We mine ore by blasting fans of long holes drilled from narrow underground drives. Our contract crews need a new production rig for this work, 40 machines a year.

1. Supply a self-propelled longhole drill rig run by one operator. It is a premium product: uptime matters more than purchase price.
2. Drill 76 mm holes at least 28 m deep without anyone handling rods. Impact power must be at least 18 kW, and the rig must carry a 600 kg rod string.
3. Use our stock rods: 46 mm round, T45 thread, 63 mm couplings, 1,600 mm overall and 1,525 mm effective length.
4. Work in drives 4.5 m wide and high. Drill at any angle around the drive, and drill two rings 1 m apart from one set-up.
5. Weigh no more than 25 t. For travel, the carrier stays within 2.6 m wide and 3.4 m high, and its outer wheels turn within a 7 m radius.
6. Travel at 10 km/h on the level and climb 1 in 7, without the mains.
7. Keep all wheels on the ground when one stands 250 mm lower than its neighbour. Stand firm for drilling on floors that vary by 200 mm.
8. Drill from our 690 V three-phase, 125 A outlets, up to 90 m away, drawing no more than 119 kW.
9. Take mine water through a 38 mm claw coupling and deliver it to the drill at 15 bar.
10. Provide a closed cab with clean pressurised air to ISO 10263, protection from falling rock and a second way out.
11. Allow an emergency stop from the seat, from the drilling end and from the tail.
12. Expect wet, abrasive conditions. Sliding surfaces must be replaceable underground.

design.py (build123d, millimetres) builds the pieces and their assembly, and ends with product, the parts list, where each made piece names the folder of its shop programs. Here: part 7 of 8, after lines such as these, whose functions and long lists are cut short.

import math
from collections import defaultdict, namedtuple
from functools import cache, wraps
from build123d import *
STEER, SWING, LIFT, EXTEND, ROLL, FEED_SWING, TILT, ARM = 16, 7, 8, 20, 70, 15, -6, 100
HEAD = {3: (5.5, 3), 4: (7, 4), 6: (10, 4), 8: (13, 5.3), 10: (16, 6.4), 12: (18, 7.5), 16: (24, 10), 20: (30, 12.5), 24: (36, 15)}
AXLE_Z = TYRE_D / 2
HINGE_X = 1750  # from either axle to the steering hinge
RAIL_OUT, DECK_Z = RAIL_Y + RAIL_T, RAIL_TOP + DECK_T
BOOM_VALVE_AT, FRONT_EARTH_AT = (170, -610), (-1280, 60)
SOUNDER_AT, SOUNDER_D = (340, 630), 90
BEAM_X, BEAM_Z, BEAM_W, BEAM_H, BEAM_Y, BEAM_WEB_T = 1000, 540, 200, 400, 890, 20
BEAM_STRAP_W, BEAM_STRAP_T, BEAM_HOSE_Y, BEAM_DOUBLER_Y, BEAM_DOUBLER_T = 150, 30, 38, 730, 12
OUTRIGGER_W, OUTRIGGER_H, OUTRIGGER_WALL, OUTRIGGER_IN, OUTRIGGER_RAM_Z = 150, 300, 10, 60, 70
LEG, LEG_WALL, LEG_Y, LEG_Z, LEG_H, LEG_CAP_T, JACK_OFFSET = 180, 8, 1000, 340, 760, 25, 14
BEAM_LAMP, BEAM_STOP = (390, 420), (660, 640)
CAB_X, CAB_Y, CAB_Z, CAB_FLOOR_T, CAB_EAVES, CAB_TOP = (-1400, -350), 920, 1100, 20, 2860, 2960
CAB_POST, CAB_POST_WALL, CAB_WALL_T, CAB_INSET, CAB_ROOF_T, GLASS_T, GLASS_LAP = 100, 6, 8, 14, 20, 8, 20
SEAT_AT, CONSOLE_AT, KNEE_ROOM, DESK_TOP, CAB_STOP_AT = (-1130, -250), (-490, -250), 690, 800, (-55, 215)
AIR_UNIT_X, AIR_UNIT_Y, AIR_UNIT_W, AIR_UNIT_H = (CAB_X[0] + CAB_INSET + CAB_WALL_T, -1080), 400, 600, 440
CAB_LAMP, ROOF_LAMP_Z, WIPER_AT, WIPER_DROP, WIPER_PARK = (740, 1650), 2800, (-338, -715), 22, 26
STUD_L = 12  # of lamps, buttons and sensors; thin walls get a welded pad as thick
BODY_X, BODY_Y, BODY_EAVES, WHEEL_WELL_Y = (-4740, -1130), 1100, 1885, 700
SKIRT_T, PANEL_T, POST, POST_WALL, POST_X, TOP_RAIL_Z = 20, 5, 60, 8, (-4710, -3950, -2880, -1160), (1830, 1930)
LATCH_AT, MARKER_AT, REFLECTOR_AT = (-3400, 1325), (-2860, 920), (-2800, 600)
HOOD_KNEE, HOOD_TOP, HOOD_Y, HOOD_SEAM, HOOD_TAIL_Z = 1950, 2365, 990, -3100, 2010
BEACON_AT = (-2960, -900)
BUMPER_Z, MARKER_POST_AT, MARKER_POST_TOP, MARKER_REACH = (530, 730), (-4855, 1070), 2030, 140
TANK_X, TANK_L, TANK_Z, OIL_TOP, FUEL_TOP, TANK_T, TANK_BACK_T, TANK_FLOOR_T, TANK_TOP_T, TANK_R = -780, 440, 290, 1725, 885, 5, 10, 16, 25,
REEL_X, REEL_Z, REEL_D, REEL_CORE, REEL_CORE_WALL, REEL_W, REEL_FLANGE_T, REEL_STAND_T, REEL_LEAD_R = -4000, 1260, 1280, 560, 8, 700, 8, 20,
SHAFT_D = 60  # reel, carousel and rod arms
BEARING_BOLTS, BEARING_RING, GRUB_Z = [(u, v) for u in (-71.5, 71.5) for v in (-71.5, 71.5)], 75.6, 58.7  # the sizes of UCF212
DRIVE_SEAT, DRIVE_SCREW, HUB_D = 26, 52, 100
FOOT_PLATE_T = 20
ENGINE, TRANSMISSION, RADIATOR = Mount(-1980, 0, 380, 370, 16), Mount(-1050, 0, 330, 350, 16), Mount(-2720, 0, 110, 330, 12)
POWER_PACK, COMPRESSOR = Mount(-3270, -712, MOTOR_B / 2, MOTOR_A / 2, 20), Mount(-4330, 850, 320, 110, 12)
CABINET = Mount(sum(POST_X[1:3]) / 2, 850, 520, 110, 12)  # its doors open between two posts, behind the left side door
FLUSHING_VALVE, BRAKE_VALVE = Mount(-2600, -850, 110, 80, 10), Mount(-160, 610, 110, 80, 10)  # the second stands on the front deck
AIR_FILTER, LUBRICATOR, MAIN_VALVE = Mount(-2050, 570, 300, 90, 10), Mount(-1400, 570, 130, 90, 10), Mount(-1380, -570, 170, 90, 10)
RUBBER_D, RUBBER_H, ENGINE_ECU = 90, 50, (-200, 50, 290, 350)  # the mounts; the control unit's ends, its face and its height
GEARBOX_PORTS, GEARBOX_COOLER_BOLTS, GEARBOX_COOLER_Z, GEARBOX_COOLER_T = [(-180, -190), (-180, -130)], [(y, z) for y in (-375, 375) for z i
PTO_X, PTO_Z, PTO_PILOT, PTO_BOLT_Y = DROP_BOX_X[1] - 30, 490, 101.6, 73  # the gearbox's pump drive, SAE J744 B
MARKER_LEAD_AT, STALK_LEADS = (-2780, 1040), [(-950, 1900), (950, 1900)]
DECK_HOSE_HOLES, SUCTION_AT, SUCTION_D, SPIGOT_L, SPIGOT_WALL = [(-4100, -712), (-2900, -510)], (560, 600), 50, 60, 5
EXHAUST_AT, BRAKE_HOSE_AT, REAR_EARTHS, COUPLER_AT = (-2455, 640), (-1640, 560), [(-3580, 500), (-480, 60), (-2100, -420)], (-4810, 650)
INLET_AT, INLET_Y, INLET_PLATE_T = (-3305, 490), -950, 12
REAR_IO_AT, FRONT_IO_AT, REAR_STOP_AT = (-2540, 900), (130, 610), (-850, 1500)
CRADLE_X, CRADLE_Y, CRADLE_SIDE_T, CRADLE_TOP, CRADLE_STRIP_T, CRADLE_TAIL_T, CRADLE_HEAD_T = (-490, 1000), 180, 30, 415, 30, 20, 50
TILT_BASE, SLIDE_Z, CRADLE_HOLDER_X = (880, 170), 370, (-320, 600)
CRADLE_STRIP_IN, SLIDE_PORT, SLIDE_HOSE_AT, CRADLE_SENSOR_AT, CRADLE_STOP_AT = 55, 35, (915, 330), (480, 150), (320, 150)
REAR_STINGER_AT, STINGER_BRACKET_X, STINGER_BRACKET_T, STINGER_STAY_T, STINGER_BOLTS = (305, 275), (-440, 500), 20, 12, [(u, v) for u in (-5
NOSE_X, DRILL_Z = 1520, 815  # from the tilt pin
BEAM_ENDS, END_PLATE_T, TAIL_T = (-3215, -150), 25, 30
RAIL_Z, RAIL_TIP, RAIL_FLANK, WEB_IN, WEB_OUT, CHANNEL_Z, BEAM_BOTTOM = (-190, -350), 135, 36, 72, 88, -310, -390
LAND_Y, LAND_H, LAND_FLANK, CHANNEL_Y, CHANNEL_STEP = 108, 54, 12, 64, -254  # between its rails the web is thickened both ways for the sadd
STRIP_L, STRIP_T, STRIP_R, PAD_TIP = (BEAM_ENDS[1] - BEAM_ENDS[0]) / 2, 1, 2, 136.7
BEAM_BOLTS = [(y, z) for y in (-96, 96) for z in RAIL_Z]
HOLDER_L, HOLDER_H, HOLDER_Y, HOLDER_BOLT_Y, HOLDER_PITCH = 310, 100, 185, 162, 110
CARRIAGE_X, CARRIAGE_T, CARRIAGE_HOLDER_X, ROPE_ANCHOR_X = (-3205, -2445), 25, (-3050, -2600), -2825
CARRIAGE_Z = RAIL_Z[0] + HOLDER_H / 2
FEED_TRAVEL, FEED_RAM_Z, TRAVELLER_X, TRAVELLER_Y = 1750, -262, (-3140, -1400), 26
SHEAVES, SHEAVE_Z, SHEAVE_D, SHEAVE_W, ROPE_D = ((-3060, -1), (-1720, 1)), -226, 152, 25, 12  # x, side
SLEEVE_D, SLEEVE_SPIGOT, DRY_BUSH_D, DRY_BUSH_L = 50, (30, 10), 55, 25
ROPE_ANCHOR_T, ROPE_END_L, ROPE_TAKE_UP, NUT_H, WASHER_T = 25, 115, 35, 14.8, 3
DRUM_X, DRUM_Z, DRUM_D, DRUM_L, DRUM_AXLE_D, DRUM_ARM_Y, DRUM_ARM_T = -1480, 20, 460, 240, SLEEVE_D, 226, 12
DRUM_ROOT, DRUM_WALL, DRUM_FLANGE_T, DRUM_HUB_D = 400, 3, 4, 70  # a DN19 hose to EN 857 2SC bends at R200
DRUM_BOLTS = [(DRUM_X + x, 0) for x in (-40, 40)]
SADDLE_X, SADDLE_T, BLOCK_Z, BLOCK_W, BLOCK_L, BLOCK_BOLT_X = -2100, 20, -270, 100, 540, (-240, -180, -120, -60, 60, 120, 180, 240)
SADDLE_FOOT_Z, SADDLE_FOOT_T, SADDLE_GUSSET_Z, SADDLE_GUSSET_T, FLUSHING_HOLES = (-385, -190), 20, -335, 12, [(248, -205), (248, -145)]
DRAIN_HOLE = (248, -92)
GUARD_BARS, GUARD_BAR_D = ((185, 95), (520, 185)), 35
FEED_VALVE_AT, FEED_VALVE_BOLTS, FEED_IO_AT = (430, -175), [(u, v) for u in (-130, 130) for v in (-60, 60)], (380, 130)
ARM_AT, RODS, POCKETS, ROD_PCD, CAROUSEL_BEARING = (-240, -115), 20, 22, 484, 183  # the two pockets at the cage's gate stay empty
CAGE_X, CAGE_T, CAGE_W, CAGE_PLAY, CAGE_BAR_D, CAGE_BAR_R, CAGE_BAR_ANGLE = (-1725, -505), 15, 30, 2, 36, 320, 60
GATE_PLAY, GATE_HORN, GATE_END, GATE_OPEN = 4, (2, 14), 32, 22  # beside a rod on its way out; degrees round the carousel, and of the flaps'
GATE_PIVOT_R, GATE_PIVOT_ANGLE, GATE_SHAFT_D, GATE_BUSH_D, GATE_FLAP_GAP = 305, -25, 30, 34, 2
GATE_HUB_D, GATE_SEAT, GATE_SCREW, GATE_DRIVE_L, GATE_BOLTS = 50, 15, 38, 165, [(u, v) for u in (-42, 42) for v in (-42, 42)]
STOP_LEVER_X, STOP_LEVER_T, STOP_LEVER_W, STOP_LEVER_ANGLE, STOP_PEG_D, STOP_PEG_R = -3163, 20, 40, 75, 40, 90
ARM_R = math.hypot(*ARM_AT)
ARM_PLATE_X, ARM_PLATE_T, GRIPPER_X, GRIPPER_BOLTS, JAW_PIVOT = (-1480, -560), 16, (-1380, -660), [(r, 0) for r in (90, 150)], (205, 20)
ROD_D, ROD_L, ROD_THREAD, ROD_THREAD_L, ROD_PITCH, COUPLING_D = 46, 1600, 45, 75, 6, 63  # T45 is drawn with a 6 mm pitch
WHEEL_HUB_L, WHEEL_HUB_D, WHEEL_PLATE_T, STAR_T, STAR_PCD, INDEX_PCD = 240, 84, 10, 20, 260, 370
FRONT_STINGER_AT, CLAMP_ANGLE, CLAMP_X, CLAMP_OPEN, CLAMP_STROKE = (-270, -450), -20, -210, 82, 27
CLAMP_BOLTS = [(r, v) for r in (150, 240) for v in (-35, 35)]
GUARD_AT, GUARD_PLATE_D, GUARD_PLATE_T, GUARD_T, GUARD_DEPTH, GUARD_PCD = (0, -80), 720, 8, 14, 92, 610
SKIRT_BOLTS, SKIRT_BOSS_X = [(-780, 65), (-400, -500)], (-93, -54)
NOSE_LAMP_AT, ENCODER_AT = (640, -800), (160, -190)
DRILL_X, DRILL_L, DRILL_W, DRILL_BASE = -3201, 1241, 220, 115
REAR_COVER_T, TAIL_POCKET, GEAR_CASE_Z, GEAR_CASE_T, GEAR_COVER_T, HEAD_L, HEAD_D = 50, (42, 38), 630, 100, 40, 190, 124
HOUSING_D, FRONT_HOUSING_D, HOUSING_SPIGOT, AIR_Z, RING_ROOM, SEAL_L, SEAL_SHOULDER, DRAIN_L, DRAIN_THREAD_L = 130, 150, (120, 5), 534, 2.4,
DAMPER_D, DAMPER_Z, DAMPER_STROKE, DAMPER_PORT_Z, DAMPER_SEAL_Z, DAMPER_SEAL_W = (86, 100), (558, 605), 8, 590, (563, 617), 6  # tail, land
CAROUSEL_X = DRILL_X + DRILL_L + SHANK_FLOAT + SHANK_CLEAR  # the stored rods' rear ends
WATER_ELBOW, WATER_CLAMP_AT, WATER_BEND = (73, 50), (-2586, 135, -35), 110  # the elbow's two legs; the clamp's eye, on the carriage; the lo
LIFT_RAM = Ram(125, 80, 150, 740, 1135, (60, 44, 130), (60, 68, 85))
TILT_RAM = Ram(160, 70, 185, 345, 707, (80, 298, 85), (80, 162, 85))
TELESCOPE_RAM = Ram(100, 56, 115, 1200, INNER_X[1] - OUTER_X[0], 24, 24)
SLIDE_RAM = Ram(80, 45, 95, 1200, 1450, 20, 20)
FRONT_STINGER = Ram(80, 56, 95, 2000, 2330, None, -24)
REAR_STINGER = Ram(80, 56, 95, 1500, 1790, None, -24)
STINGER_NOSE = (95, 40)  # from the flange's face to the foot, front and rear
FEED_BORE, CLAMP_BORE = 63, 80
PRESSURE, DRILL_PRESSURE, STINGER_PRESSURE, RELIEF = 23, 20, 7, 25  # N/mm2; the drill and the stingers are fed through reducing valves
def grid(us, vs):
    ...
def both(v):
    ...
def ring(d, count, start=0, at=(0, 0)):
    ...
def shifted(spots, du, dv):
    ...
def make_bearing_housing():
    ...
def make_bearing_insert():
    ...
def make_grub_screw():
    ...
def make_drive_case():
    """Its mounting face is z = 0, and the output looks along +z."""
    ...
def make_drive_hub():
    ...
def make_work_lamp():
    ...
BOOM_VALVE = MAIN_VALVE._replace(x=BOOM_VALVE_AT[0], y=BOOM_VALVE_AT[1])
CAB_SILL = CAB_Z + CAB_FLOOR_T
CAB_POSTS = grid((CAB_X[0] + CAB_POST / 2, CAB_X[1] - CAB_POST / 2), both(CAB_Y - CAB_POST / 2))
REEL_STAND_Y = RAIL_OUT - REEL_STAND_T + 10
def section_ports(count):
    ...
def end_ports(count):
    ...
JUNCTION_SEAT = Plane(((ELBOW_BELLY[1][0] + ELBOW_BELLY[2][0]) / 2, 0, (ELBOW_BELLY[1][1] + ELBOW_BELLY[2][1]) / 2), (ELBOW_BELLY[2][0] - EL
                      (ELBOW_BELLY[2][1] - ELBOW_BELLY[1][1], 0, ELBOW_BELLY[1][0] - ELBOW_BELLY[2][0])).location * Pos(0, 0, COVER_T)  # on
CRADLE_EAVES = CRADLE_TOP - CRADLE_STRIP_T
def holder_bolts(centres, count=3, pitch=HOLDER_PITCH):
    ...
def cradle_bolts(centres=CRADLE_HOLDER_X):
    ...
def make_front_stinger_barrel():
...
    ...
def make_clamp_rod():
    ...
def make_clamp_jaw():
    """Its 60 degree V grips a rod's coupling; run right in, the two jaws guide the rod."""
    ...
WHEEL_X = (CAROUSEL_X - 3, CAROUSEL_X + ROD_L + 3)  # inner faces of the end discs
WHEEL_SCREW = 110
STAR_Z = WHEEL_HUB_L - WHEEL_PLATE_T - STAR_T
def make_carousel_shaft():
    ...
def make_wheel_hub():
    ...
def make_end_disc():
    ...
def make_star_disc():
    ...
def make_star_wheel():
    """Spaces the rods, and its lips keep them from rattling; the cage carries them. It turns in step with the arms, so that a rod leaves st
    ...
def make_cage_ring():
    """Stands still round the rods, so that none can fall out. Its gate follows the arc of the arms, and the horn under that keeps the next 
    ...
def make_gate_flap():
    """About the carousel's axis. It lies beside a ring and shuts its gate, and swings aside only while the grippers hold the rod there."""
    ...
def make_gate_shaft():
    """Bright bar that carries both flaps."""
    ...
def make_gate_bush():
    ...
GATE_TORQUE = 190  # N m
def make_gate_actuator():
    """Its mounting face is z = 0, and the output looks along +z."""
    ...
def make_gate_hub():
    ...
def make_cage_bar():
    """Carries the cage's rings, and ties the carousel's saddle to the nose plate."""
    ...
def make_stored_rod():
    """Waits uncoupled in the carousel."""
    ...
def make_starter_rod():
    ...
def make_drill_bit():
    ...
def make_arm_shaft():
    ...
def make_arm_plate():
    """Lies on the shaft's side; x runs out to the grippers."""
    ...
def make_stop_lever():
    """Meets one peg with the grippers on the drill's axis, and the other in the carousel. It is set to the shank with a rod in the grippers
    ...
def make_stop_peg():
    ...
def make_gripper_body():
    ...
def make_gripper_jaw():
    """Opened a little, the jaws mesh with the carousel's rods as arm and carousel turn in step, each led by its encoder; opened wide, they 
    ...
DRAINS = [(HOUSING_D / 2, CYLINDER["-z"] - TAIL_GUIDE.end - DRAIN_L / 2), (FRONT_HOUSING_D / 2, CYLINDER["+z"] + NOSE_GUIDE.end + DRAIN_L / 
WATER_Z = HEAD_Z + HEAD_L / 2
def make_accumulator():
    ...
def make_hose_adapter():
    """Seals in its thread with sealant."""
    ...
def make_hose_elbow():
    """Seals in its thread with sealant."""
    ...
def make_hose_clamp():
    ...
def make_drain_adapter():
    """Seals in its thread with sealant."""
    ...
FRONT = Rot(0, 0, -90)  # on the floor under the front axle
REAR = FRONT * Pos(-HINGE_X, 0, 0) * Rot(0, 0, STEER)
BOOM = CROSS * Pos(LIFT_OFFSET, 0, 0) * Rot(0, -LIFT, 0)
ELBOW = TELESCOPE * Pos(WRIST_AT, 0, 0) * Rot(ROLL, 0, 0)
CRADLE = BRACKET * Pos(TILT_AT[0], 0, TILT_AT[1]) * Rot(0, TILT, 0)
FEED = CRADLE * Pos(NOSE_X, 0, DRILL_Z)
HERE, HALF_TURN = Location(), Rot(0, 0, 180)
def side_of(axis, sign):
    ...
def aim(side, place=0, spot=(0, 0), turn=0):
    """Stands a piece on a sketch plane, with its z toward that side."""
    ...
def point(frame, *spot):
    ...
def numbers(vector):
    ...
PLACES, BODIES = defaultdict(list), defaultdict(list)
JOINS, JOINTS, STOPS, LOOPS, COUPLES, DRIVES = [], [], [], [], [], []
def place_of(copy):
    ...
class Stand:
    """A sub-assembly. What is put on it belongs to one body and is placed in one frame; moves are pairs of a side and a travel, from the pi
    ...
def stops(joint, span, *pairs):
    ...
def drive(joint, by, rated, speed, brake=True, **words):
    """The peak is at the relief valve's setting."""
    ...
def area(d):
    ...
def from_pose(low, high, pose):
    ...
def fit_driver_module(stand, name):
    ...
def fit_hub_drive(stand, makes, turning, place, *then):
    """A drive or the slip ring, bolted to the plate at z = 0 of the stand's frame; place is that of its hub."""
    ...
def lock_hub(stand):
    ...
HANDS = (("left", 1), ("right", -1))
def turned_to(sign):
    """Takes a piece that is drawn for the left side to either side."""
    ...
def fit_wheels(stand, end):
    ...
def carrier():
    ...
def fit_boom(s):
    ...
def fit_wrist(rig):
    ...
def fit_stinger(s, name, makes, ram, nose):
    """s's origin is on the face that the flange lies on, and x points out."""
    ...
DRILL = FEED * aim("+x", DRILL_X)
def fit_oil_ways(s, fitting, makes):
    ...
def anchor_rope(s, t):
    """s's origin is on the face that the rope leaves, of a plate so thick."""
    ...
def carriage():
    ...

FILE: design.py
def traveller():
    s = Stand("traveller", FEED)
    pair = s.step([s.enter(make_feed_barrel), s.enter(make_feed_rod, body="feed")])
    for (x, sign), name in zip(SHEAVES, ("rear sheave", "front sheave")):
        seat = s.at(aim(side_of("y", sign), sign * TRAVELLER_Y, (x, SHEAVE_Z)))
        wheel = seat.aside(Pos(0, 0, 0.5), name)
        wheel.join("press", make_dry_bush, HERE, "+z", wheel.put(make_sheave, Pos(0, 0, SHEAVE_W / 2)), travel=40)
        seat.take(name, wheel, "+z", 40)
        seat.put(make_sheave_sleeve, aim("-z", SHEAVE_W + 1), "+z", 40)
        seat.bolt(20, 70, "+z", SHEAVE_W + 5)
        seat.at(body=name).joint(name, "hinge", s.body, "+z")
    s.put(make_drum_arm, HERE, "+z", 50)
    s.bolt(16, 35, "+z", CARRIAGE_Z + DRUM_ARM_T, *DRUM_BOLTS)
    seat = s.at(aim("+y", DRUM_ARM_Y, (DRUM_X, DRUM_Z)))
    drum = seat.aside(Pos(0, 0, 0.5), "hose drum")
    hub = drum.put(make_drum_hub)
    flange = drum.weld(make_drum_flange, Pos(0, 0, DRUM_FLANGE_T), "-z", hub)
    shell = drum.weld(make_hose_drum, Pos(0, 0, DRUM_L / 2), "+z", flange, travel=DRUM_L + 10)
    drum.weld(make_drum_flange, Pos(0, 0, DRUM_L - 2 * DRUM_FLANGE_T), "+z", hub, shell)
    for side, start in (("-z", 0), ("+z", DRUM_L - DRY_BUSH_L)):
        drum.join("press", make_dry_bush, Pos(0, 0, start), side, hub, travel=40)
    seat.take("hose drum", drum, "+z", 50)
    seat.put(make_drum_axle, aim("-z", DRUM_L + 1), "+z", DRUM_L + 10)
    seat.bolt(16, 35, "-z", -DRUM_ARM_T)
    seat.at(body="hose drum").joint("hose drum", "hinge", s.body, "+z")
    s.slide("feed cylinder", "feed", "+x", (0, FEED_TRAVEL / 2), pair, DRILL_PRESSURE * area(FEED_BORE), 150)
    return s


def fit_holders(s, body, make, centres, z, flip):
    for x in centres:
        for _, sign in HANDS:
            shoe = s.aside(Pos(x, 0, z) * turned_to(sign) * flip, body)
            shoe.join("glue", make_slide_pad, HERE, "+x", shoe.put(make), travel=HOLDER_L + 10)
            s.take(f"{body} shoe {len(PLACES['Slide pad'])}", shoe, "-x", x - BEAM_ENDS[0] + HOLDER_L)


def carousel():
    s = Stand("carousel", FEED * aim("+x", 0, CAROUSEL_AT, CAROUSEL_BEARING - 180))
    s.put(make_carousel_shaft)
    stars = []
    for name, place in (("rear wheel", Pos(0, 0, WHEEL_X[0])), ("front wheel", aim("-z", WHEEL_X[1]))):
        wheel = s.aside(place)
        hub = wheel.put(make_wheel_hub)
        wheel.weld(make_end_disc, HERE, "-z", hub)
        wheel.weld(make_star_disc, Pos(0, 0, STAR_Z), "+z", hub)
        stars.append(wheel.put(make_star_wheel, Pos(0, 0, STAR_Z + WHEEL_PLATE_T), "+z", 30))
        wheel.bolt(10, 30, "+z", WHEEL_HUB_L, *ring(STAR_PCD, 4))
        s.at(place).take("carousel " + name, wheel, "-z", 460)
        s.at(place).bolt(12, 30, "+x", WHEEL_HUB_D / 2, (0, WHEEL_SCREW))
    for k in range(RODS):
        s.at(Rot(0, 0, -360 * (k + 0.5) / POCKETS)).join("snap", make_stored_rod, Pos(ROD_PCD / 2, 0, CAROUSEL_X), "+x", *stars, travel=80)
    return s


def rod_cage():
    s = Stand("feed", FEED)
    place = lambda x: aim("+x", x, CAROUSEL_AT, CAROUSEL_BEARING - 180)
    rear = s.put(make_cage_ring, place(CAGE_X[0]))
    bars = [s.weld(make_cage_bar, Pos(0, *at), "+x", rear, travel=CAGE_X[0] - SADDLE_X + 50) for at in CAGE_BARS]
    gate = s.aside(place(0), "rod gate")
    spindle = gate.put(make_gate_shaft, Pos(*GATE_PIVOT))
    for z, side, travel in ((CAGE_X[0] + CAGE_T + GATE_FLAP_GAP, "-z", CAGE_X[0] - SADDLE_X + 50), (CAGE_X[1] - CAGE_T - GATE_FLAP_GAP, "+z", 60)):
        gate.weld(make_gate_flap, Pos(0, 0, z), side, spindle, travel=travel)
    s.take("rod gate", gate, "+x", CAGE_X[0] - SADDLE_X + 50)
    front = s.weld(make_cage_ring, place(CAGE_X[1]), "+x", *bars, travel=BEAM_ENDS[1] - CAGE_X[1] + 50)
    for x, ring_copy, side, travel in zip(CAGE_X, (rear, front), ("-x", "+x"), (CAGE_X[0] - SADDLE_X + 20, 30)):
        s.join("press", make_gate_bush, aim("+x", x, GATE_AT), side, ring_copy, travel=travel)
    return s


def fit_rod_cage(s):
    seat = s.at(aim("+x", SADDLE_X, GATE_AT))
    hub = seat.at(Rot(0, 0, CAROUSEL_BEARING - 180), "rod gate")
    actuator = seat.step([seat.enter(make_gate_actuator), hub.enter(make_gate_hub)], "-z", 80)
    seat.bolt(10, 30, "-z", -15, *GATE_BOLTS)
    s.take("rod cage", rod_cage(), "+x", BEAM_ENDS[1] - SADDLE_X)
    s.bolt(16, 45, "-x", SADDLE_X, *CAGE_BARS)
    hub.bolt(10, 30, "+y", GATE_HUB_D / 2 - 3, (0, GATE_SCREW))
    hub.joint(hub.body, "hinge", s.body, "-z", (0, GATE_OPEN))
    drive(hub.body, actuator, GATE_TORQUE, 60)


JAWS, JAW_OPEN = [f"{end} {side} jaw" for end in ("rear", "front") for side in ("upper", "lower")], 75


def rod_arm():
    s = Stand("rod arm", FEED * aim("+x", 0, ARM_AT, ARM))
    spindle = s.put(make_arm_shaft)
    s.weld(make_arm_plate, HERE, "-y", spindle)
    s.weld(make_stop_lever, Pos(0, 0, STOP_LEVER_X) * Rot(0, 0, STOP_LEVER_ANGLE), "-z", spindle)
    for names, z in zip((JAWS[:2], JAWS[2:]), GRIPPER_X):
        hand = s.at(Pos(0, 0, z))
        sides = [(name, hand.at(flip, name)) for name, flip in zip(names, (HERE, Rot(180, 0, 0)))]
        body, *jaws = hand.step([hand.enter(make_gripper_body), *(side.enter(make_gripper_jaw) for _, side in sides)], "+y", 80)
        hand.bolt(12, 35, "-y", -SHAFT_D / 2 - ARM_PLATE_T, *GRIPPER_BOLTS)
        for (name, side), jaw in zip(sides, jaws):
            side.at(Pos(*JAW_PIVOT)).joint(name, "hinge", s.body, "+z", (0, JAW_OPEN))
            drive(name, (body, jaw), 6 * (ARM_R - JAW_PIVOT[0]), 150)
    return s


def feed_nose(spindles):
    s, face = Stand("feed", FEED), BEAM_ENDS[1]
    plate = s.put(make_nose_plate, Pos(face, 0, 0))
    for at in GUARD_POSTS:
        s.weld(make_guard_post, Pos(0, *at), "+x", plate)
    for at in SKIRT_BOLTS:
        s.weld(make_skirt_post, Pos(0, *at), "+x", plate)
    for body, at in spindles:
        seat = s.at(aim("-x", face, at, 90))
        seat.step([seat.enter(make_bearing_housing), seat.enter(make_bearing_insert, body=body)], "+z", 50)
        seat.bolt(16, 40, "+z", 20, *BEARING_BOLTS)
    for hand, turn in (("left", 0), ("right", 180)):
        name, seat = f"{hand} clamp jaw", s.at(Pos(face, 0, 0) * Rot(CLAMP_ANGLE + turn, 0, 0))
        unit = seat.aside()
        pair = unit.step([unit.enter(make_clamp_barrel), unit.enter(make_clamp_rod, body=name)])
        unit.at(body=name).put(make_clamp_jaw, HERE, "-y", 30)
        seat.take(f"{hand} clamp", unit, "-x", 130)
        seat.bolt(16, 45, "+x", END_PLATE_T, *CLAMP_BOLTS)
        seat.at(body=name).slide(name, s.body, "-y", (0, CLAMP_STROKE), pair, DRILL_PRESSURE * area(CLAMP_BORE), 60)
    s.stud(make_work_lamp, "-x", face, NOSE_LAMP_AT)
    anchor_rope(s.at(aim("-x", face, (-ROPE_Y, SHEAVE_Z - ROPE_R))), END_PLATE_T)
    return s


def feed_tail():
    s = Stand("feed", FEED)
    plate = s.put(make_feed_tail, Pos(TAIL_X, 0, 0))
    for at in STOP_PEGS:
        s.weld(make_stop_peg, Pos(0, *at), "+x", plate)
    anchor_rope(s.at(aim("+x", BEAM_ENDS[0], (ROPE_Y, SHEAVE_Z - ROPE_R))), TAIL_T)
    return s


def fit_saddles(s):
    for make, (hand, sign) in zip((make_hose_saddle, make_carousel_saddle), HANDS):
        side, saddle, seat = side_of("y", sign), s.aside(), Pos(SADDLE_X + SADDLE_T / 2, 0, BLOCK_Z) * turned_to(sign)
        base, face = saddle.put(make_beam_block, seat), BLOCK_OUT
        if make is make_carousel_saddle:
            base, face = saddle.weld(make_saddle_foot, seat, side, base), face + SADDLE_FOOT_T
        plate = saddle.weld(make, Pos(SADDLE_X, 0, 0), side, base)
        if make is make_carousel_saddle:
            for flip in (HERE, Rot(0, 180, 0)):
                saddle.weld(make_saddle_gusset, seat * Pos(0, face, SADDLE_GUSSET_Z - BLOCK_Z) * flip * Pos(SADDLE_T / 2, 0, 0), "-z", base, plate)
        s.take(f"{hand} saddle", saddle, side, 150)
        fixing, spots = s.at(seat), grid(BLOCK_BOLT_X, [0])
        fixing.step([fixing.enter(make_washer, aim("+y", face, at)) for at in spots], "+y", 20)
        fixing.bolt(16, face - LAND_Y + 40, "+y", face + WASHER_T, *spots)
    s.step([s.enter(make_hose_guard, Pos(0, *at)) for at in GUARD_BARS], "+z", 250)
    s.bolt(12, 35, "-x", SADDLE_X, *GUARD_BARS)
    s.put(make_feed_valve_bank, aim("-x", SADDLE_X, FEED_VALVE_AT), "-x", 100)
    s.bolt(10, 35, "-x", SADDLE_X - FOOT_PLATE_T, *shifted(FEED_VALVE_BOLTS, *FEED_VALVE_AT))
    fit_driver_module(s.at(aim("-x", SADDLE_X, FEED_IO_AT)), "feed module")
    s.stud(make_proximity_switch, "-x", SADDLE_X, PROXIMITY_AT)


def fit_guard(s):
    s.put(make_guard_backing, Pos(-2 * GUARD_PLATE_T - GUARD_T, 0, 0), "+x", 100)
    s.put(make_guard_skirt, HERE, "+x", 200)
    front = s.aside()
    plate = front.put(make_guard_plate, Pos(-GUARD_PLATE_T, 0, 0))
    for make in (make_guard_collar, make_guard_rib):
        front.weld(make, HERE, "+x", plate)
    s.take("guard plate", front, "+x", 100)
    s.bolt(16, 55, "+x", 0, *GUARD_POSTS)
    s.step([s.enter(make_washer, aim("+x", SKIRT_BOSS_X[1], at)) for at in SKIRT_BOLTS], "+x", 20)
    s.bolt(16, 70, "+x", SKIRT_BOSS_X[1] + WASHER_T, *SKIRT_BOLTS)

def drilling_module():
    s = Stand("feed", FEED)
    s.put(make_feed_beam)
    for z in RAIL_Z:
        for flip in (HERE, Rot(180, 0, 0)):
            for x, side in ((0, "-x"), (STRIP_L, "+x")):
                s.put(make_rail_strip, Pos(BEAM_ENDS[0] + x, 0, z) * flip, side, STRIP_L + 10)
    for x, side in ((0, "-x"), (STRIP_L, "+x")):
        s.put(make_channel_liner, Pos(BEAM_ENDS[0] + x, 0, 0), side, STRIP_L + 10)
    fit_holders(s, "cradle", make_cradle_holder, [x - NOSE_X for x in CRADLE_HOLDER_X[::-1]], RAIL_Z[1], Rot(0, 180, 0))
    fit_holders(s, "carriage", make_pad_holder, CARRIAGE_HOLDER_X[::-1], RAIL_Z[0], HERE)
    s.take("traveller", traveller(), "+x", BEAM_ENDS[1] - BEAM_ENDS[0] + 50)
    sled = s.at(body="carriage")
    sled.take("carriage", carriage(), "+z", 150)
    sled.bolt(12, 45, "+z", CARRIAGE_Z + CARRIAGE_T, *((x, sign * y) for x, y in holder_bolts(CARRIAGE_HOLDER_X) for sign in (-1, 1)))
    sled.stud(make_hose_clamp, "+z", -DRILL_BASE, WATER_CLAMP_AT[:2])
    sled.joint("feed", "slide", s.body, "+x", (0, FEED_TRAVEL))
    COUPLES.append({"follows": "feed", "drive": "feed cylinder", "ratio": 2, "cable": True})
    ports = Stand("carriage", DRILL, s.steps)
    fit_oil_ways(ports, "hose", {24: make_hose_adapter})
    fit_oil_ways(ports, "accumulator", {24: make_accumulator})
    ports.stud(make_hose_adapter, "+x", FRONT_HOUSING_D / 2, (0, AIR_Z), (0, DAMPER_PORT_Z))
    for face, z in DRAINS:
        ports.stud(make_drain_adapter, "+x", face, (0, z))
    ports.put(make_hose_elbow, aim("+x", HEAD_D / 2, (0, WATER_Z), -90), "+x", 140)
    string = ports.at(body="drill string")
    string.put(make_starter_rod, Pos(0, 0, DRILL_L - ROD_THREAD_L), "+z", 100)
    string.put(make_drill_bit, Pos(0, 0, DRILL_L + ROD_L - 2 * ROD_THREAD_L), "+z", 100)
    s.take("feed tail", feed_tail(), "-x", 150)
    s.bolt(16, 60, "-x", TAIL_X, *BEAM_BOLTS)
    s.bolt(20, 55, "-x", TAIL_X, (0, FEED_RAM_Z))
    s.stud(make_feed_encoder, "-x", TAIL_X, ENCODER_AT)
    fit_saddles(s)
    spindles = (("rod arm", ARM_AT), ("carousel", CAROUSEL_AT))
    for (body, at), group, face, turn, span in zip(spindles, (rod_arm(), carousel()), (TAIL_X, SADDLE_X), (ARM, CAROUSEL_BEARING - 180), (from_pose(*ARM_REACH, ARM), None)):
        seat = s.at(aim("+x", face, at))
        drive(body, fit_hub_drive(seat, (make_drive_case, make_drive_hub), body, Rot(0, 0, turn)), 1000, 60)
        s.take(body, group, "+x", 100)
        lock_hub(seat.at(Rot(0, 0, turn), body))
        group.joint(body, "hinge", s.body, "+z", span, **({"after": dict.fromkeys(JAWS, JAW_OPEN)} if span else {}))
    stops("rod arm", from_pose(*ARM_REACH, ARM), *(("Stop lever-1", f"Stop peg-{k}") for k in (1, 2)))
    fit_rod_cage(s)
    s.take("feed nose", feed_nose(spindles), "+x", 200)
    s.bolt(16, 55, "+x", NOSE_FACE, *BEAM_BOLTS)
    s.bolt(12, 40, "+x", NOSE_FACE, *GUARD_BARS)
    s.bolt(16, 50, "+x", NOSE_FACE, *CAGE_BARS)
    for body, at in spindles:
        s.at(aim("-x", BEAM_ENDS[1], at, 90), body).put(make_grub_screw, aim("+x", SHAFT_D / 2 + 10, (0, GRUB_Z)), "+x", 20)
    fit_stinger(s.at(Pos(NOSE_FACE, *FRONT_STINGER_AT)), "front stinger", (make_front_stinger_barrel, make_front_stinger_rod), FRONT_STINGER, STINGER_NOSE[0])
    fit_guard(s)
    return s


def whole_rig():
    s = carrier()
    fit_boom(s)
    fit_wrist(s)
    seat = Stand("cradle", CRADLE, s.steps)
    seat.take("drilling module", drilling_module(), "+z", 500)
    for _, sign in HANDS:
        seat.bolt(16, 70, "-z", CRADLE_EAVES, *((x, sign * y) for x, y in cradle_bolts()), then=("-z", CRADLE_EAVES - 65, side_of("y", sign), 500))
    Stand("feed", FEED, s.steps).bolt(20, 55, "-x", TAIL_X, (0, SLIDE_Z - DRILL_Z))
    fit_wheels(s.at(Pos(0, 0, AXLE_Z)), "front")
    fit_wheels(Stand("rear axle", REAR * Pos(-HINGE_X, 0, AXLE_Z), s.steps), "rear")
    return s.steps


# ---------------------------------------------------------------- Hoses, cables and ropes

FRAMES = {"front frame": FRONT, "rear frame": REAR, "rear axle": REAR, "left outrigger": FRONT, "right outrigger": FRONT, "boom": BOOM, "elbow": ELBOW, "cradle": CRADLE, "feed": FEED, "traveller": FEED, "carriage": FEED}
HOSE, WRAP, CABLE, MINE_CABLE, EARTH, WIRE_ROPE = "black rubber", "#2e2426 rubber", "#3a3a3e rubber", "#d8b020 rubber", "#8fb020 rubber", "steel"
HINGE_LOOP_Z, JACK_LOOP_Z = 1540, 800  # the top of the loop over the steering hinge, and the bottom of the bights that the outriggers draw out


def run(d, *corners, finish=HOSE, bend=4):
    """A line through its corners, rounded to so many diameters, or to a corner's fourth number, where there is room. A body's or a copy's name sets the frame of the corners after it."""
    spots, radii = [], []
    for corner in corners:
        if isinstance(corner, str):
            body = corner if corner in FRAMES else next(name for name, copies in BODIES.items() if corner in copies)
            frame = FRAMES.get(corner) or place_of(corner)
        else:
            spots.append((body, point(frame, *corner[:3])))
            radii.append(corner[3] if len(corner) > 3 else bend * d)
    legs = [b - a for (_, a), (_, b) in zip(spots, spots[1:])]
    wants = [0, *(math.tan(math.radians(a.get_angle(b)) / 2) for a, b in zip(legs, legs[1:])), 0]
    through = [(*spots[0], legs[0])]
    for k in range(1, len(legs)):
        r = min(radii[k], *(legs[j].length / (wants[j] + wants[j + 1] + 1e-9) for j in (k - 1, k)))
        (body, spot), before, after = spots[k], legs[k - 1].normalized(), legs[k].normalized()
        middle = spot + (after - before) * r * (math.hypot(1, wants[k]) - 1) / max((after - before).length, 1e-9)
        through += [(body, spot - before * r * wants[k], before), (body, middle, before + after), (body, spot + after * r * wants[k], after)]
    kept, end = through[:1], (*spots[-1], legs[-1])
    for step in through[1:]:
        if min((step[1] - other[1]).length for other in (kept[-1], end)) > d / 2:
            kept.append(step)
    return {"d": d, "finish": finish, "through": [[body, [round(v, 1) for v in spot], numbers(heading.normalized())] for body, spot, heading in kept + [end]]}


def wire(d, *corners, bend=4):
    return run(d, *corners, finish=CABLE, bend=bend)


def over_hinge(y):
    """From the engine room to the deck under the cab, with a loop for the steering."""
    return ("rear frame", (-950, y, 1330), (-480, y, 1150), (-120, y / 2, HINGE_LOOP_Z), "front frame", (-1640, y / 2, 1062), (-1150, y, 1062))


def valve_port(bank, spot):
    """The corner on a port of a bank that stands on a deck."""
    return (bank.x + spot[0], bank.y + spot[1], DECK_Z + 175)


def rising(port, z):
    return (port, (*port[:2], z))


# One port for each function
MAIN_PORTS = {name: valve_port(MAIN_VALVE, spot) for name, spot in zip(
    ("large pump", "small pump", "cooler", "boom pressure", "boom return", "right jack", "left jack", "reel"), (*end_ports(6)[:5], *(section_ports(6)[k] for k in (3, 6, 7))))}
BOOM_PORTS = {name: valve_port(BOOM_VALVE, spot) for name, spot in zip(
    ("right jack", "left jack", "left lift", "rear stinger", "right lift", "module slide", "feed swing", "roll-over", "tilt", "telescope", "right outrigger", "left outrigger",
     "pressure", "return", "engine pump", "feed pressure", "feed return"), (*section_ports(6), *end_ports(6)))}
FEED_PORTS = {name: (FEED_VALVE_AT[0] + u, FEED_VALVE_AT[1] + v) for name, (u, v) in zip(
    ("feed", "rod arm", "carousel", "front stinger", "gate", "grippers", "clamp", "pressure", "return"), (*section_ports(4)[::2], *section_ports(4)[3::2], *end_ports(4)[4:]))}

# The wrapped bundle hangs in a bight under the boom, and goes loosely round the wrist. It is 6.5 m long, and its ends are at most 5.4 m apart: the rest winds up in the roll-over
BIGHT = [(800, -600, 1450), (1500, -300, 930), (2250, -260, 250), (3100, -110, 1170)]
WRIST_TURN, BUNDLE_END, BUNDLE_D, BUNDLE_BEND = [(-220, -420, 110), (-160, -110, -360), (-300, 500, -800), (150, 1000, -350), (100, 650, 400)], (-700, 430, 60), 110, 480
LANES = dict(zip(("pressure", "return", "water", "air", "roll-over", "feed swing", "tilt", "module slide", "rear stinger", "loom", "drain"), (*ring(54, 4), *ring(70, 4, 45), (0, 0), (0, 12), (0, -12))))


def bundle(lane=None, turns=len(WRIST_TURN) + 1):
    """The corners of one line in the bundle, from the valve cover to the cradle, or as far round the wrist as it stays in it."""
    u, v = LANES.get(lane, (0, 0))
    corners = ["front frame", *((x, y + u, z + v, BUNDLE_BEND) for x, y, z in BIGHT), "elbow", *((x + u, y, z + v, BUNDLE_BEND) for x, y, z in WRIST_TURN[:turns])]
    return (*corners, "cradle", (BUNDLE_END[0] + u, BUNDLE_END[1], BUNDLE_END[2] + v)) if turns > len(WRIST_TURN) else tuple(corners)


def from_boom_valve(port, lane):
    return ("front frame", *rising(BOOM_PORTS[port], BIGHT[0][2] + LANES[lane][1]))


def arch(k):
    """Over the drill, with slack for the module's slide."""
    return ("cradle", (-1000, 560 + 15 * k, 120), "feed", (-3250 - 40 * k, 430 + 40 * k, -300), (-3060 - 30 * k, 600 + 85 * k, 230), (-2330, 830 + 75 * k, 190))


def past_valves(lane, k, hole):
    """Water, air and the drill's leak-off pass the oil valves by, to a hole in the feed's hose saddle."""
    (u, v), (y, z) = LANES[lane], hole
    return ((200 + u, -300, 1270 + v), (200 + u, -500, 1270 + v), (290, -590 + u, BIGHT[0][2] + v), *bundle(lane), *arch(k), (-2560, y + 200, z + 120), (-2400, y, z), (SADDLE_X, y, z))


def water_loop():
    """The flushing head overtakes the hose drum, so its hose turns behind a clamp on the carriage and runs forward to an elbow."""
    x, y, z = WATER_CLAMP_AT
    turn, lane, tip = x - 15 - WATER_BEND, y + 2 * WATER_BEND, DRILL_X + WATER_Z - WATER_ELBOW[1]
    return [(x + 20, lane, z), (turn, lane, z, WATER_BEND), (turn, y, z, WATER_BEND), (x + 45, y, z), (tip - 30, y, 0), (tip, y, 0)]


def rear_lines():
    r, ports = "rear frame", MAIN_PORTS
    yield run(68, r, (-1060, -560, 600), (-1250, -560, 600), (-1500, -580, 930), (-2300, -620, 930), (-2600, -712, 800), (-4100, -712, 800), (-4100, -712, 1190))  # suction
    for x, top, name in ((-4050, 1455, "large pump"), (-4350, 1435, "small pump")):  # pumps to the main valves
        yield run(32, r, (x, -712, top), (x, -712, 1800), (-2600, -598, 1800), *rising(ports[name], top + 100)[::-1])
    yield run(32, r, *rising(ports["cooler"], 1400), (-1740, -570, 1400), (-1740, -570, 1245))
    yield run(38, r, (-2160, -570, 1245), (-2160, -570, 1620), (-1400, -360, 1620), (-950, -360, 1620), (-780, -420, 1900), (-780, -685, 1900))  # cooler to the filter
    for name, y in (("pressure", -335), ("return", -375)):  # between the main valves and the boom's
        x, z = ports["boom " + name][0], 1270 - y - 335
        yield run(32, r, *rising(ports["boom " + name], 1440), (x, y, 1440), *over_hinge(y), (200, y + 90, 1062), (200, y + 90, z), (200, -510, z), *rising(BOOM_PORTS[name], 1420)[::-1])
    x, z, v = PTO_X + 140, DECK_Z + PTO_Z, BRAKE_VALVE
    yield run(50, r, (TANK_X + TANK_L / 2 + SPIGOT_L, -560, 600), (-300, -560, 600), (-300, -560, 1150), (x, -420, z), (x, -56, z), bend=3)  # the engine pump's suction
    yield run(24, r, (x, 56, z), (x, 260, z), (-300, 200, 1420), *over_hinge(260)[3:], (-450, v.y - 40, 1062), (v.x - 100, v.y - 40, 1062))  # and its pressure, to the brake valve
    yield run(16, "front frame", (v.x - 100, v.y - 10, 1062), (-400, v.y - 10, 1062), (-1150, 300, 1062), (-1640, 150, 1062), r, (-120, 150, HINGE_LOOP_Z), (-480, 370, 1200), (-950, 370, 1400), (-1250, 390, 1560),
              (*BRAKE_HOSE_AT, 1560), (*BRAKE_HOSE_AT, 880), "rear axle", (-1750, 720, 880), (-1750, 720, 730))  # rear brake release
    x, z = INLET_AT
    yield run(38, r, (x, INLET_Y + 50, z), (x, -760, z), (-2900, -510, z), (-2900, -510, 1060), (-2900, -300, 1300), (-3035, -245, 1300))  # water to the booster
    water_in, air_in, water_out, air_out = ((FLUSHING_VALVE.x + u, FLUSHING_VALVE.y + w, DECK_Z + 150) for u, w in grid(both(62), both(35)))
    yield run(32, r, (-3100, -220, 1885), (-3100, -220, 2120), *rising(water_in, 2120)[::-1])  # to its valve
    yield run(32, r, *rising(water_out, 1700), (-2050, -660, 1560), (-2050, -570, 1400), (-2050, -570, 1245))  # through the oil cooler
    yield run(32, r, (-1850, -570, 1245), (-1850, -570, 1380), (-1700, -400, 1540), (-1400, -305, 1500), *over_hinge(-305), (150, -150, 1062), *past_valves("water", 0, FLUSHING_HOLES[0]), bend=8)  # and to the drill
    yield run(22, r, (COMPRESSOR.x + 200, COMPRESSOR.y, DECK_Z + 560), (COMPRESSOR.x + 200, COMPRESSOR.y, 2000), (-2950, 0, 2180), *rising(air_in, 2180)[::-1])  # air to its valve
    yield run(22, r, *rising(air_out, 2200), (-1400, 570, 2200), (-1400, 570, 1465))  # through the lubricator
    yield run(22, r, (-1400, 475, 1330), (-1400, 340, 1330), *over_hinge(340), (150, 300, 1062), (200, 0, 1250), *past_valves("air", 1, FLUSHING_HOLES[1]), bend=12)  # and to the drill
    yield run(14, r, (-780, -685, 1830), (-780, -405, 1830, 80), (-950, -405, 1550), *over_hinge(-405), (150, -350, 1062), (150, -120, 1062), *past_valves("drain", 1.5, DRAIN_HOLE), bend=16)  # the drill's leak-off, to the tank
    yield run(14, r, (-855, 760, 950), (-950, 740, 950), (-970, 560, 1090), (-1000, 320, 1100), (-1450, 320, 1180), (-1750, 320, 1180), (-1750, 320, 1340), (-1750, 250, 1340))  # fuel
    yield run(60, r, (-1870, 570, 1305), (-1870, 570, 2080), (-1450, 600, 2080), (-1450, 215, 1900), (-1860, 215, 1855), bend=3)  # the engine's air
    yield run(65, r, (-2420, 200, 1955), (-2600, 230, 1975), (-2560, 640, 1975), (*EXHAUST_AT, 1650), (*EXHAUST_AT, 640), finish="steel", bend=3)  # a lagged exhaust pipe, drawn as a hose
    yield run(45, r, (-2640, -130, 1880), (-2560, -130, 1880), (-2490, -70, 1850), (-2410, -70, 1850))  # coolant
    yield run(45, r, (-2640, -350, 1150), (-2450, -350, 1150), (-2250, -350, 1320), (-2200, -250, 1350))
    for x, y in GEARBOX_PORTS:  # the converter's oil, to its cooler and back
        cooler = (RADIATOR.x - 80 - GEARBOX_COOLER_T / 2, y, DECK_Z + GEARBOX_COOLER_Z[1] + 30)
        yield run(32, r, *rising((TRANSMISSION.x + x, y, DECK_Z + 640), 2060), *rising(cooler, 2060)[::-1])
    yield run(24, r, *rising(ports["right jack"], 1480), (-2440, -520, 1480), (-2440, -540, 1055), (-2586, -540, 1055))
    yield run(24, r, *rising(ports["left jack"], 1740), (-1355, 420, 1740), (-2440, 500, 1480), (-2440, 540, 1055), (-2586, 540, 1055))
    yield run(24, r, *rising(ports["reel"], 1780), (-1355, 450, 1780), (-3300, 480, 1700), (-4000, 640, 1550), (-4000, 640, 1310))
    top, wall = DECK_Z + 800, CABINET.y - 140  # the cabinet's cables leave at its top, its back and its ends
    yield run(45, r, (-4000, -520, 1345), (-4000, -520, 2020), (-3800, CABINET.y, 2020), (-3800, CABINET.y, top), finish=MINE_CABLE)  # slip ring to cabinet
    yield run(24, "Reel shaft-1", (REEL_LEAD_R, -6, -REEL_W / 2), (REEL_LEAD_R, 50, -405), (250, 170, -405), (0, 170, -405), (0, HUB_D / 2, -405), finish=MINE_CABLE)  # the cores of the trailing cable's inner end
    yield run(45, r, (-4490, 0, 1543), (-4640, 0, 1215), (-4950, 0, 1215), (-5180, 250, 1150), (-5100, COUPLER_AT[1], 1300), (*COUPLER_AT, 1300), (*COUPLER_AT, BUMPER_Z[1] + 260), finish=MINE_CABLE)  # its outer end, to the plug
    earth = DECK_Z + HEAD[8][1]
    yield run(10, r, (REAR_EARTHS[0][0], wall, 1150), (*REAR_EARTHS[0], 1150), (*REAR_EARTHS[0], earth), finish=EARTH)  # the cabinet's earth bar to the rear frame, and that to the front frame
    yield run(10, r, (*REAR_EARTHS[1], earth), (*REAR_EARTHS[1], 1120), (-120, 40, 1220), "front frame", (-1640, 40, 1062), (*FRONT_EARTH_AT, 1062), (*FRONT_EARTH_AT, earth), finish=EARTH)
    yield run(16, r, (REAR_EARTHS[2][0], -190, 1215), (*REAR_EARTHS[2], 1215), (*REAR_EARTHS[2], earth), finish=EARTH)  # the engine's earth strap, past its rubber mounts
    yield wire(45, r, (-3650, CABINET.y, top), (-3650, CABINET.y, 2080), (-3385, -800, 2080), (-3385, -800, 1705))  # motor
    yield wire(16, r, (CABINET.x - 490, CABINET.y, 1465), (COMPRESSOR.x + 270, CABINET.y, 1465))  # compressor
    yield wire(16, r, (-3290, 800, top), (-3290, 800, 1980), (-3290, -220, 1980), (-3290, -220, 1750), (-3215, -220, 1750))  # booster
    yield wire(16, r, (-3240, wall, 1500), (-3240, 245, 1500), (-3240, 245, 1255))  # 27 V to the batteries
    yield wire(16, r, (-2960, 245, 1255), (-2960, 245, 1340), (-2960, 60, 1340), (-2960, 60, 1255))
    yield wire(16, r, (-3240, 60, 1255), (-3240, 60, 1450), (-2900, -50, 1650), (-2900, -430, 1750), (-2500, -430, 1750), (-2000, -350, 1325), (-1920, -280, 1325), (-1850, -280, 1325))  # starter
    yield wire(10, r, (CABINET.x + 490, 760, 1400), (-2580, 720, 1400), (-2580, 720, 1057), (-2580, 840, 1057), (-2580, 880, 1046))  # cabinet to the rear module
    gland, (x, y) = (r, (-2500, 880, 1046), (-2500, 840, 1057), (-2500, 440, 1057)), CONSOLE_AT
    yield wire(10, *gland, (-1500, 440, 1057), (-1250, 415, 1100), *over_hinge(400), (x - 5, y + 430, 1062), (x - 5, y + 430, 1300), (x - 5, y + 330, 1300), bend=6)  # CAN to the console
    yield wire(10, *gland, (-1420, 420, 1720), (-1420, -410, 1720), (-1505, -410, 1120), (-1505, -465, 1120), bend=10)  # main valves
    ecu, face, level = ENGINE.x + ENGINE_ECU[0], ENGINE_ECU[2], DECK_Z + ENGINE_ECU[3]
    yield wire(8, *gland, (ecu + 60, 440, 1100), (ecu + 60, 400, level), (ecu + 60, face, level), bend=8)  # CAN to the engine: throttle and start
    yield wire(10, r, (CABINET.x + 490, 730, 1350), (-2760, 730, 1350), (-2760, 440, 1350), (ecu + 130, 440, 1350), (ecu + 130, 380, level), (ecu + 130, face, level))  # its supply and fuel valve, through the safety relay
    yield wire(10, *gland, (-1560, 430, 1140), (-1300, 330, 1400), (-1300, 60, 1690), (TRANSMISSION.x - 160, 60, DECK_Z + 635), (TRANSMISSION.x - 100, 60, DECK_Z + 635), bend=8)  # 24 V and CAN to the gearbox: gear and direction
    yield wire(8, *gland, (-1570, 445, 1080), (-1570, LUBRICATOR.y, 1200), (LUBRICATOR.x - 95, LUBRICATOR.y, 1200), bend=8)  # the shank lubricator
    unit = (AIR_UNIT_X[1], AIR_UNIT_Y - 120, 1250)
    yield wire(12, r, (CABINET.x + 490, 730, 1300), (-2780, 730, 1300), (-2780, 435, 1300), (-1400, 435, 1300), (-1250, 400, 1300), (-950, 400, 1360), *over_hinge(430)[2:], (x - 30, y + 440, 1062), (x - 30, y + 440, unit[2]), (x - 300, *unit[1:]), unit)  # the cab's air unit
    yield wire(8, *gland, (-2590, 430, 1400), (-2590, 430, 2100), (FLUSHING_VALVE.x, FLUSHING_VALVE.y + 35, 2100), (FLUSHING_VALVE.x, FLUSHING_VALVE.y + 35, DECK_Z + 175), bend=10)  # flushing valves
    yield wire(8, *gland, (-2800, 430, 1300), (-3600, 525, 1500), (REEL_X, REEL_STAND_Y + REEL_STAND_T + 65, 1500), (REEL_X, REEL_STAND_Y + REEL_STAND_T + 65, REEL_Z + 85), bend=10)  # the reel's encoder
    yield wire(8, r, (CABINET.x - 490, 760, 1700), (-4690, 700, 1700), (-4690, -850, 1500), (BODY_X[0] - PANEL_T + 1, *REAR_STOP_AT))  # stop button
    yield wire(8, r, (-3100, 950, top), (-3100, 950, 2150), (-2960, -900, 2280), (*BEACON_AT, HOOD_TOP - 1))  # beacon
    (x, y), (mx, mz), (v, z) = MARKER_LEAD_AT, MARKER_AT, STALK_LEADS[1]
    for _, sign in HANDS:  # side markers and stalk lamps
        yield wire(8, r, (-3150, 920, top), (-3150, 920, 2120), (x, sign * 900, 2080), (x, sign * 950, 1780), (x, sign * y, 1650), (x, sign * y, mz), (mx, sign * y, mz), (mx, sign * (BODY_Y - STUD_L - 1), mz))
        tip = (MARKER_POST_AT[0] - MARKER_REACH, sign * MARKER_POST_AT[1])
        yield wire(8, r, (-3870, 920, top), (-3870, 920, z), (-4560, 900, z), (-4660, sign * v, z), (-4880, sign * v, z), (*tip, z + 40), (*tip, MARKER_POST_TOP - 1))


def front_lines():
    f, ports, v, (x, y) = "front frame", BOOM_PORTS, BRAKE_VALVE, CONSOLE_AT
    cheek = lambda dx, dy, z: (f, (x + dx, y + 330, z), (x + dx, y + 420 + dy, z), (x + dx, y + 420 + dy, 1062))  # from the console, down through the cab's floor
    yield wire(10, *cheek(-25, -15, 1250), (150, 330, 1050), (170, 350, 1240), (170, 480, 1240), (90, 480, 1057), (90, 550, 1057), (90, 590, 1046))  # console to the front module
    to_valves, to_sensors = ((f, (u, 590, 1046), (u, 550, 1057), (u, 480, 1057)) for u in (90, 170))  # the module's two glands
    yield wire(10, *to_valves, (170, 480, 1130), (170, 480, 1220), (170, -478, 1220), (170, -478, 1120), (195, -505, 1120))  # boom valves
    yield wire(8, *to_valves, (-40, 480, 1100), (-40, v.y - 20, 1100), (v.x + 85, v.y - 20, 1100))  # brake valve
    u, w = SOUNDER_AT
    yield wire(8, *to_valves, (150, 480, 1110), (u, 480, 1110), (u, 530, 1057), (u, w - SOUNDER_D / 2, 1057))  # horn and reversing alarm
    u, w, z = x + CAB_STOP_AT[0] + 36, y + CAB_STOP_AT[1], CAB_SILL + DESK_TOP
    yield wire(8, f, (u, w, z + 35), (u + 45, w, z + 35), (u + 45, w, z))  # the cab's stop button
    u, z = AIR_UNIT_Y + 200, CAB_SILL + (KNEE_ROOM + DESK_TOP) / 2
    yield run(60, f, (AIR_UNIT_X[1] + 30, u, CAB_SILL + 330), (x - 50, u, CAB_SILL + 330), (x - 50, u, z), (x - 50, y + 330, z), bend=3)  # the demister's duct
    for lamp_y in both(CAB_LAMP[0]):
        side = y + math.copysign(330, lamp_y)
        yield wire(8, f, (x, side, CAB_LAMP[1]), (x, lamp_y, CAB_LAMP[1]), (CAB_X[1] - CAB_INSET - 1, lamp_y, CAB_LAMP[1]))
    for end, inward in zip(CAB_X, (1, -1)):  # roof lamps
        for post in both(CAB_POSTS[1][1]):
            yield wire(8, f, (-470, y - 330, 1700), (-470, -800, 1700), (-470, -800, 2840), (end + inward * 200, 0.88 * post, 2840), (end + inward * 180, post, ROOF_LAMP_Z), (end + inward, post, ROOF_LAMP_Z))
    yield wire(8, f, (-324, -832, ROOF_LAMP_Z + 18), (-338, -800, 2847), (-338, -776, 2847))  # wiper
    u, z = BEAM_LAMP
    yield wire(8, f, (170, 590, 1046), (170, 545, 1057), (170, 490, 1057), (450, 490, 1057), (870, 490, 560), (870, 490, 295), (1115, 440, 295), (1115, u, z - 42))  # lamps in the jack beam
    yield wire(8, f, (1115, u - 15, z - 40), (1115, u - 50, 295), (1115, 50 - u, 295), (1115, 15 - u, z - 40))
    for sign in (-1, 1):  # from each lamp on to the stop button beside it
        yield wire(8, f, (1115, sign * (u + 42), z), (1115, sign * BEAM_STOP[0], z), (1115, sign * BEAM_STOP[0], BEAM_STOP[1] - 36))
    yield run(18, *cheek(5, 25, 1450), (-450, v.y - 90, 1062), (-400, v.y + 20, 1062), (v.x - 100, v.y + 20, 1062), bend=3.5)  # the steering unit's supply
    yield run(16, f, *rising((v.x - 65, v.y - 40, DECK_Z + 150), 1330), (-150, 100, 1330), (0, -60, 1100), (0, -60, AXLE_Z + 200))  # front brake release
    yield run(24, f, *rising((v.x - 65, v.y + 40, DECK_Z + 150), 1380), (-230, 200, 1380), (150, -100, 1330), (150, -500, 1330), *rising(ports["engine pump"], 1380)[::-1])  # the engine pump's oil, on to the banks
    for k, (hand, sign) in enumerate(HANDS):
        yield run(18, *cheek(20 - 15 * k, -22 * k, 1400 - 50 * k), (-130, sign * 120, 1062), (-130, sign * 120, 830), (-620, sign * 150, 780), f"Steering barrel-{k + 1}", (122, 0, -sign * 170), (122, 0, -sign * 58), bend=3.5)
        yield run(24, f, *rising(ports[f"{hand} outrigger"], 1300), (640, -590 + sign * 30, 1300), (1120 + sign * 15, -600, 770), (1160 + sign * 15, sign * BEAM_HOSE_Y, 730), (1160, sign * BEAM_HOSE_Y, 900), (BEAM_X, sign * BEAM_HOSE_Y, 900), (BEAM_X, sign * BEAM_HOSE_Y, BEAM_Z + sign * OUTRIGGER_RAM_Z + 31))
    to_jack = lambda hand, sign: ((720, sign * 730, 1330), (720, sign * 730, JACK_LOOP_Z), f"{hand} outrigger", (760, sign * LEG_Y, JACK_LOOP_Z), (760, sign * LEG_Y, 1055), (936, sign * LEG_Y, 1055))
    yield run(24, f, *rising(ports["right jack"], 1330), (560, -650, 1330), *to_jack("right", -1))
    yield run(24, f, *rising(ports["left jack"], 1340), (200, -480, 1330), (200, 600, 1330), *to_jack("left", 1))
    loom = (*to_sensors, (170, 480, 1220), (170, -478, 1220), (230, -540, 1350))
    for k, (hand, way_out) in enumerate((("left", ((650, -560, 1420), (900, -350, 1090))), ("right", ((700, -600, 1380), (760, -620, 1000), "Knuckle tongue-3", (330, -330, 215)))), 1):  # lift cylinders and their stroke sensors
        yield run(30, f, *rising(ports[f"{hand} lift"], way_out[0][2]), *way_out, f"Lift barrel-{k}", (980, 0, 240), (980, 0, 85))
        yield wire(8, *loom, *way_out, f"Lift barrel-{k}", (930, 0, 240), (930, 0, LIFT_RAM.tube / 2), bend=12)
    into_boom = ((700, -530, 1290), "boom", (150, -300, -280), (130, 0, -280), (150, 0, -100), (430, 0, -100))
    yield run(24, f, *rising(ports["telescope"], 1290), *into_boom, (480, 0, -TELESCOPE_RAM.tube / 2))
    yield wire(8, *loom, *into_boom, (440, 0, -TELESCOPE_RAM.tube / 2), bend=12)  # its stroke sensor
    yield wire(10, *loom, (700, -560, 1480), (900, -500, 1180), "boom", (400, -285, 0), (760, -285, 30), (900, -285, 260), (1020, 0, 218), (950, 0, 218))  # the boom's inclinometer
    yield run(BUNDLE_D, *bundle(), finish=WRAP)
    hose = lambda d, name, *corners, turns=len(WRIST_TURN) + 1: run(d, *from_boom_valve(name, name), *bundle(name, turns), *corners, bend=8)
    lead = lambda *corners, turns=len(WRIST_TURN) + 1: wire(8, *loom, (330, -590, 1460), *bundle("loom", turns), *corners, bend=12)
    yield hose(20, "roll-over", (180, 700, -90), (180, 150, -90), (180, 45, -20), turns=4)
    yield hose(20, "feed swing", (220, 700, -70), (220, 160, -70), (355, 20, -40), turns=4)
    box = lambda *spot: tuple(point(JUNCTION_SEAT, *spot))
    yield lead((200, 700, -45), (200, 150, -45), box(-20, 0, -60), box(-20, 0, 0), turns=4)  # to the junction box, and from there to the slewing units' encoders
    yield wire(8, "elbow", box(-20, 12, 0), box(-20, 12, -45), (220, 110, -30), (130, 110, 0), (130, 65, 0))
    yield wire(8, "elbow", box(-20, -12, 0), box(-20, -12, -35), (400, -130, -40), (400, -130, 10), (400, -65, 10))
    yield hose(20, "tilt", (-700, 330, -150), (200, 330, -120), "Tilt barrel-1", (135, 0, 300), (135, 0, TILT_RAM.tube / 2 + 10))
    u, z = SLIDE_HOSE_AT
    yield hose(20, "module slide", (-700, 480, -120), (400, 480, 40), (u, 480, 90), (u, 440, z + 30), (u, 280, z + 30), (u, 180, z), (u, SLIDE_RAM.tube / 2, SLIDE_Z))
    yield hose(20, "rear stinger", (-700, 520, -120), (900, 520, 200), (1240, 520, 275), (1240, REAR_STINGER_AT[0] + REAR_STINGER.tube / 2, 275))
    wall = -CRADLE_Y - CRADLE_SIDE_T - STUD_L
    yield lead((-600, 300, 190), (-540, wall - 18, 200), (-300, wall - 18, 225), (620, wall - 18, 225), (620, wall - 18, CRADLE_SENSOR_AT[1]), (CRADLE_SENSOR_AT[0] + 50, wall - 18, CRADLE_SENSOR_AT[1]))  # the feed's inclinometer
    yield wire(8, "cradle", (CRADLE_STOP_AT[0] + 36, wall - 18, CRADLE_STOP_AT[1]), (CRADLE_SENSOR_AT[0] - 35, wall - 18, CRADLE_SENSOR_AT[1]))  # its stop button
    yield wire(8, "cradle", (CRADLE_SENSOR_AT[0] + 50, wall - 18, CRADLE_SENSOR_AT[1]), (640, wall - 18, CRADLE_SENSOR_AT[1]), (640, wall - 18, 20), "Tilt barrel-1", (190, 0, 190), (190, 0, TILT_RAM.tube / 2))  # stroke sensors
    yield wire(8, "cradle", (CRADLE_SENSOR_AT[0] + 50, wall - 18, CRADLE_SENSOR_AT[1]), (700, wall - 18, CRADLE_SENSOR_AT[1]), (u - 150, wall, z - 50), (u, wall, z), (u, -150, z), (u, -SLIDE_RAM.tube / 2, SLIDE_Z))
    for k, name in enumerate(("pressure", "return"), 2):  # on to the feed's valves
        u, z = FEED_PORTS[name]
        yield run(36, *from_boom_valve("feed " + name, name), *bundle(name), *arch(k), (-2470, u + 130, -100), (-2420, u, z), (SADDLE_X - 175, u, z), bend=8)
    yield lead((-1000, 530, 120), "feed", (-3200, 400, -300), (-3050, 560, 150), (-2450, 750, 300), (SADDLE_X - 32, 420, 400), (SADDLE_X - 32, 420, 190), (SADDLE_X - 21, 420, 150))  # 24 V and CAN to the feed module
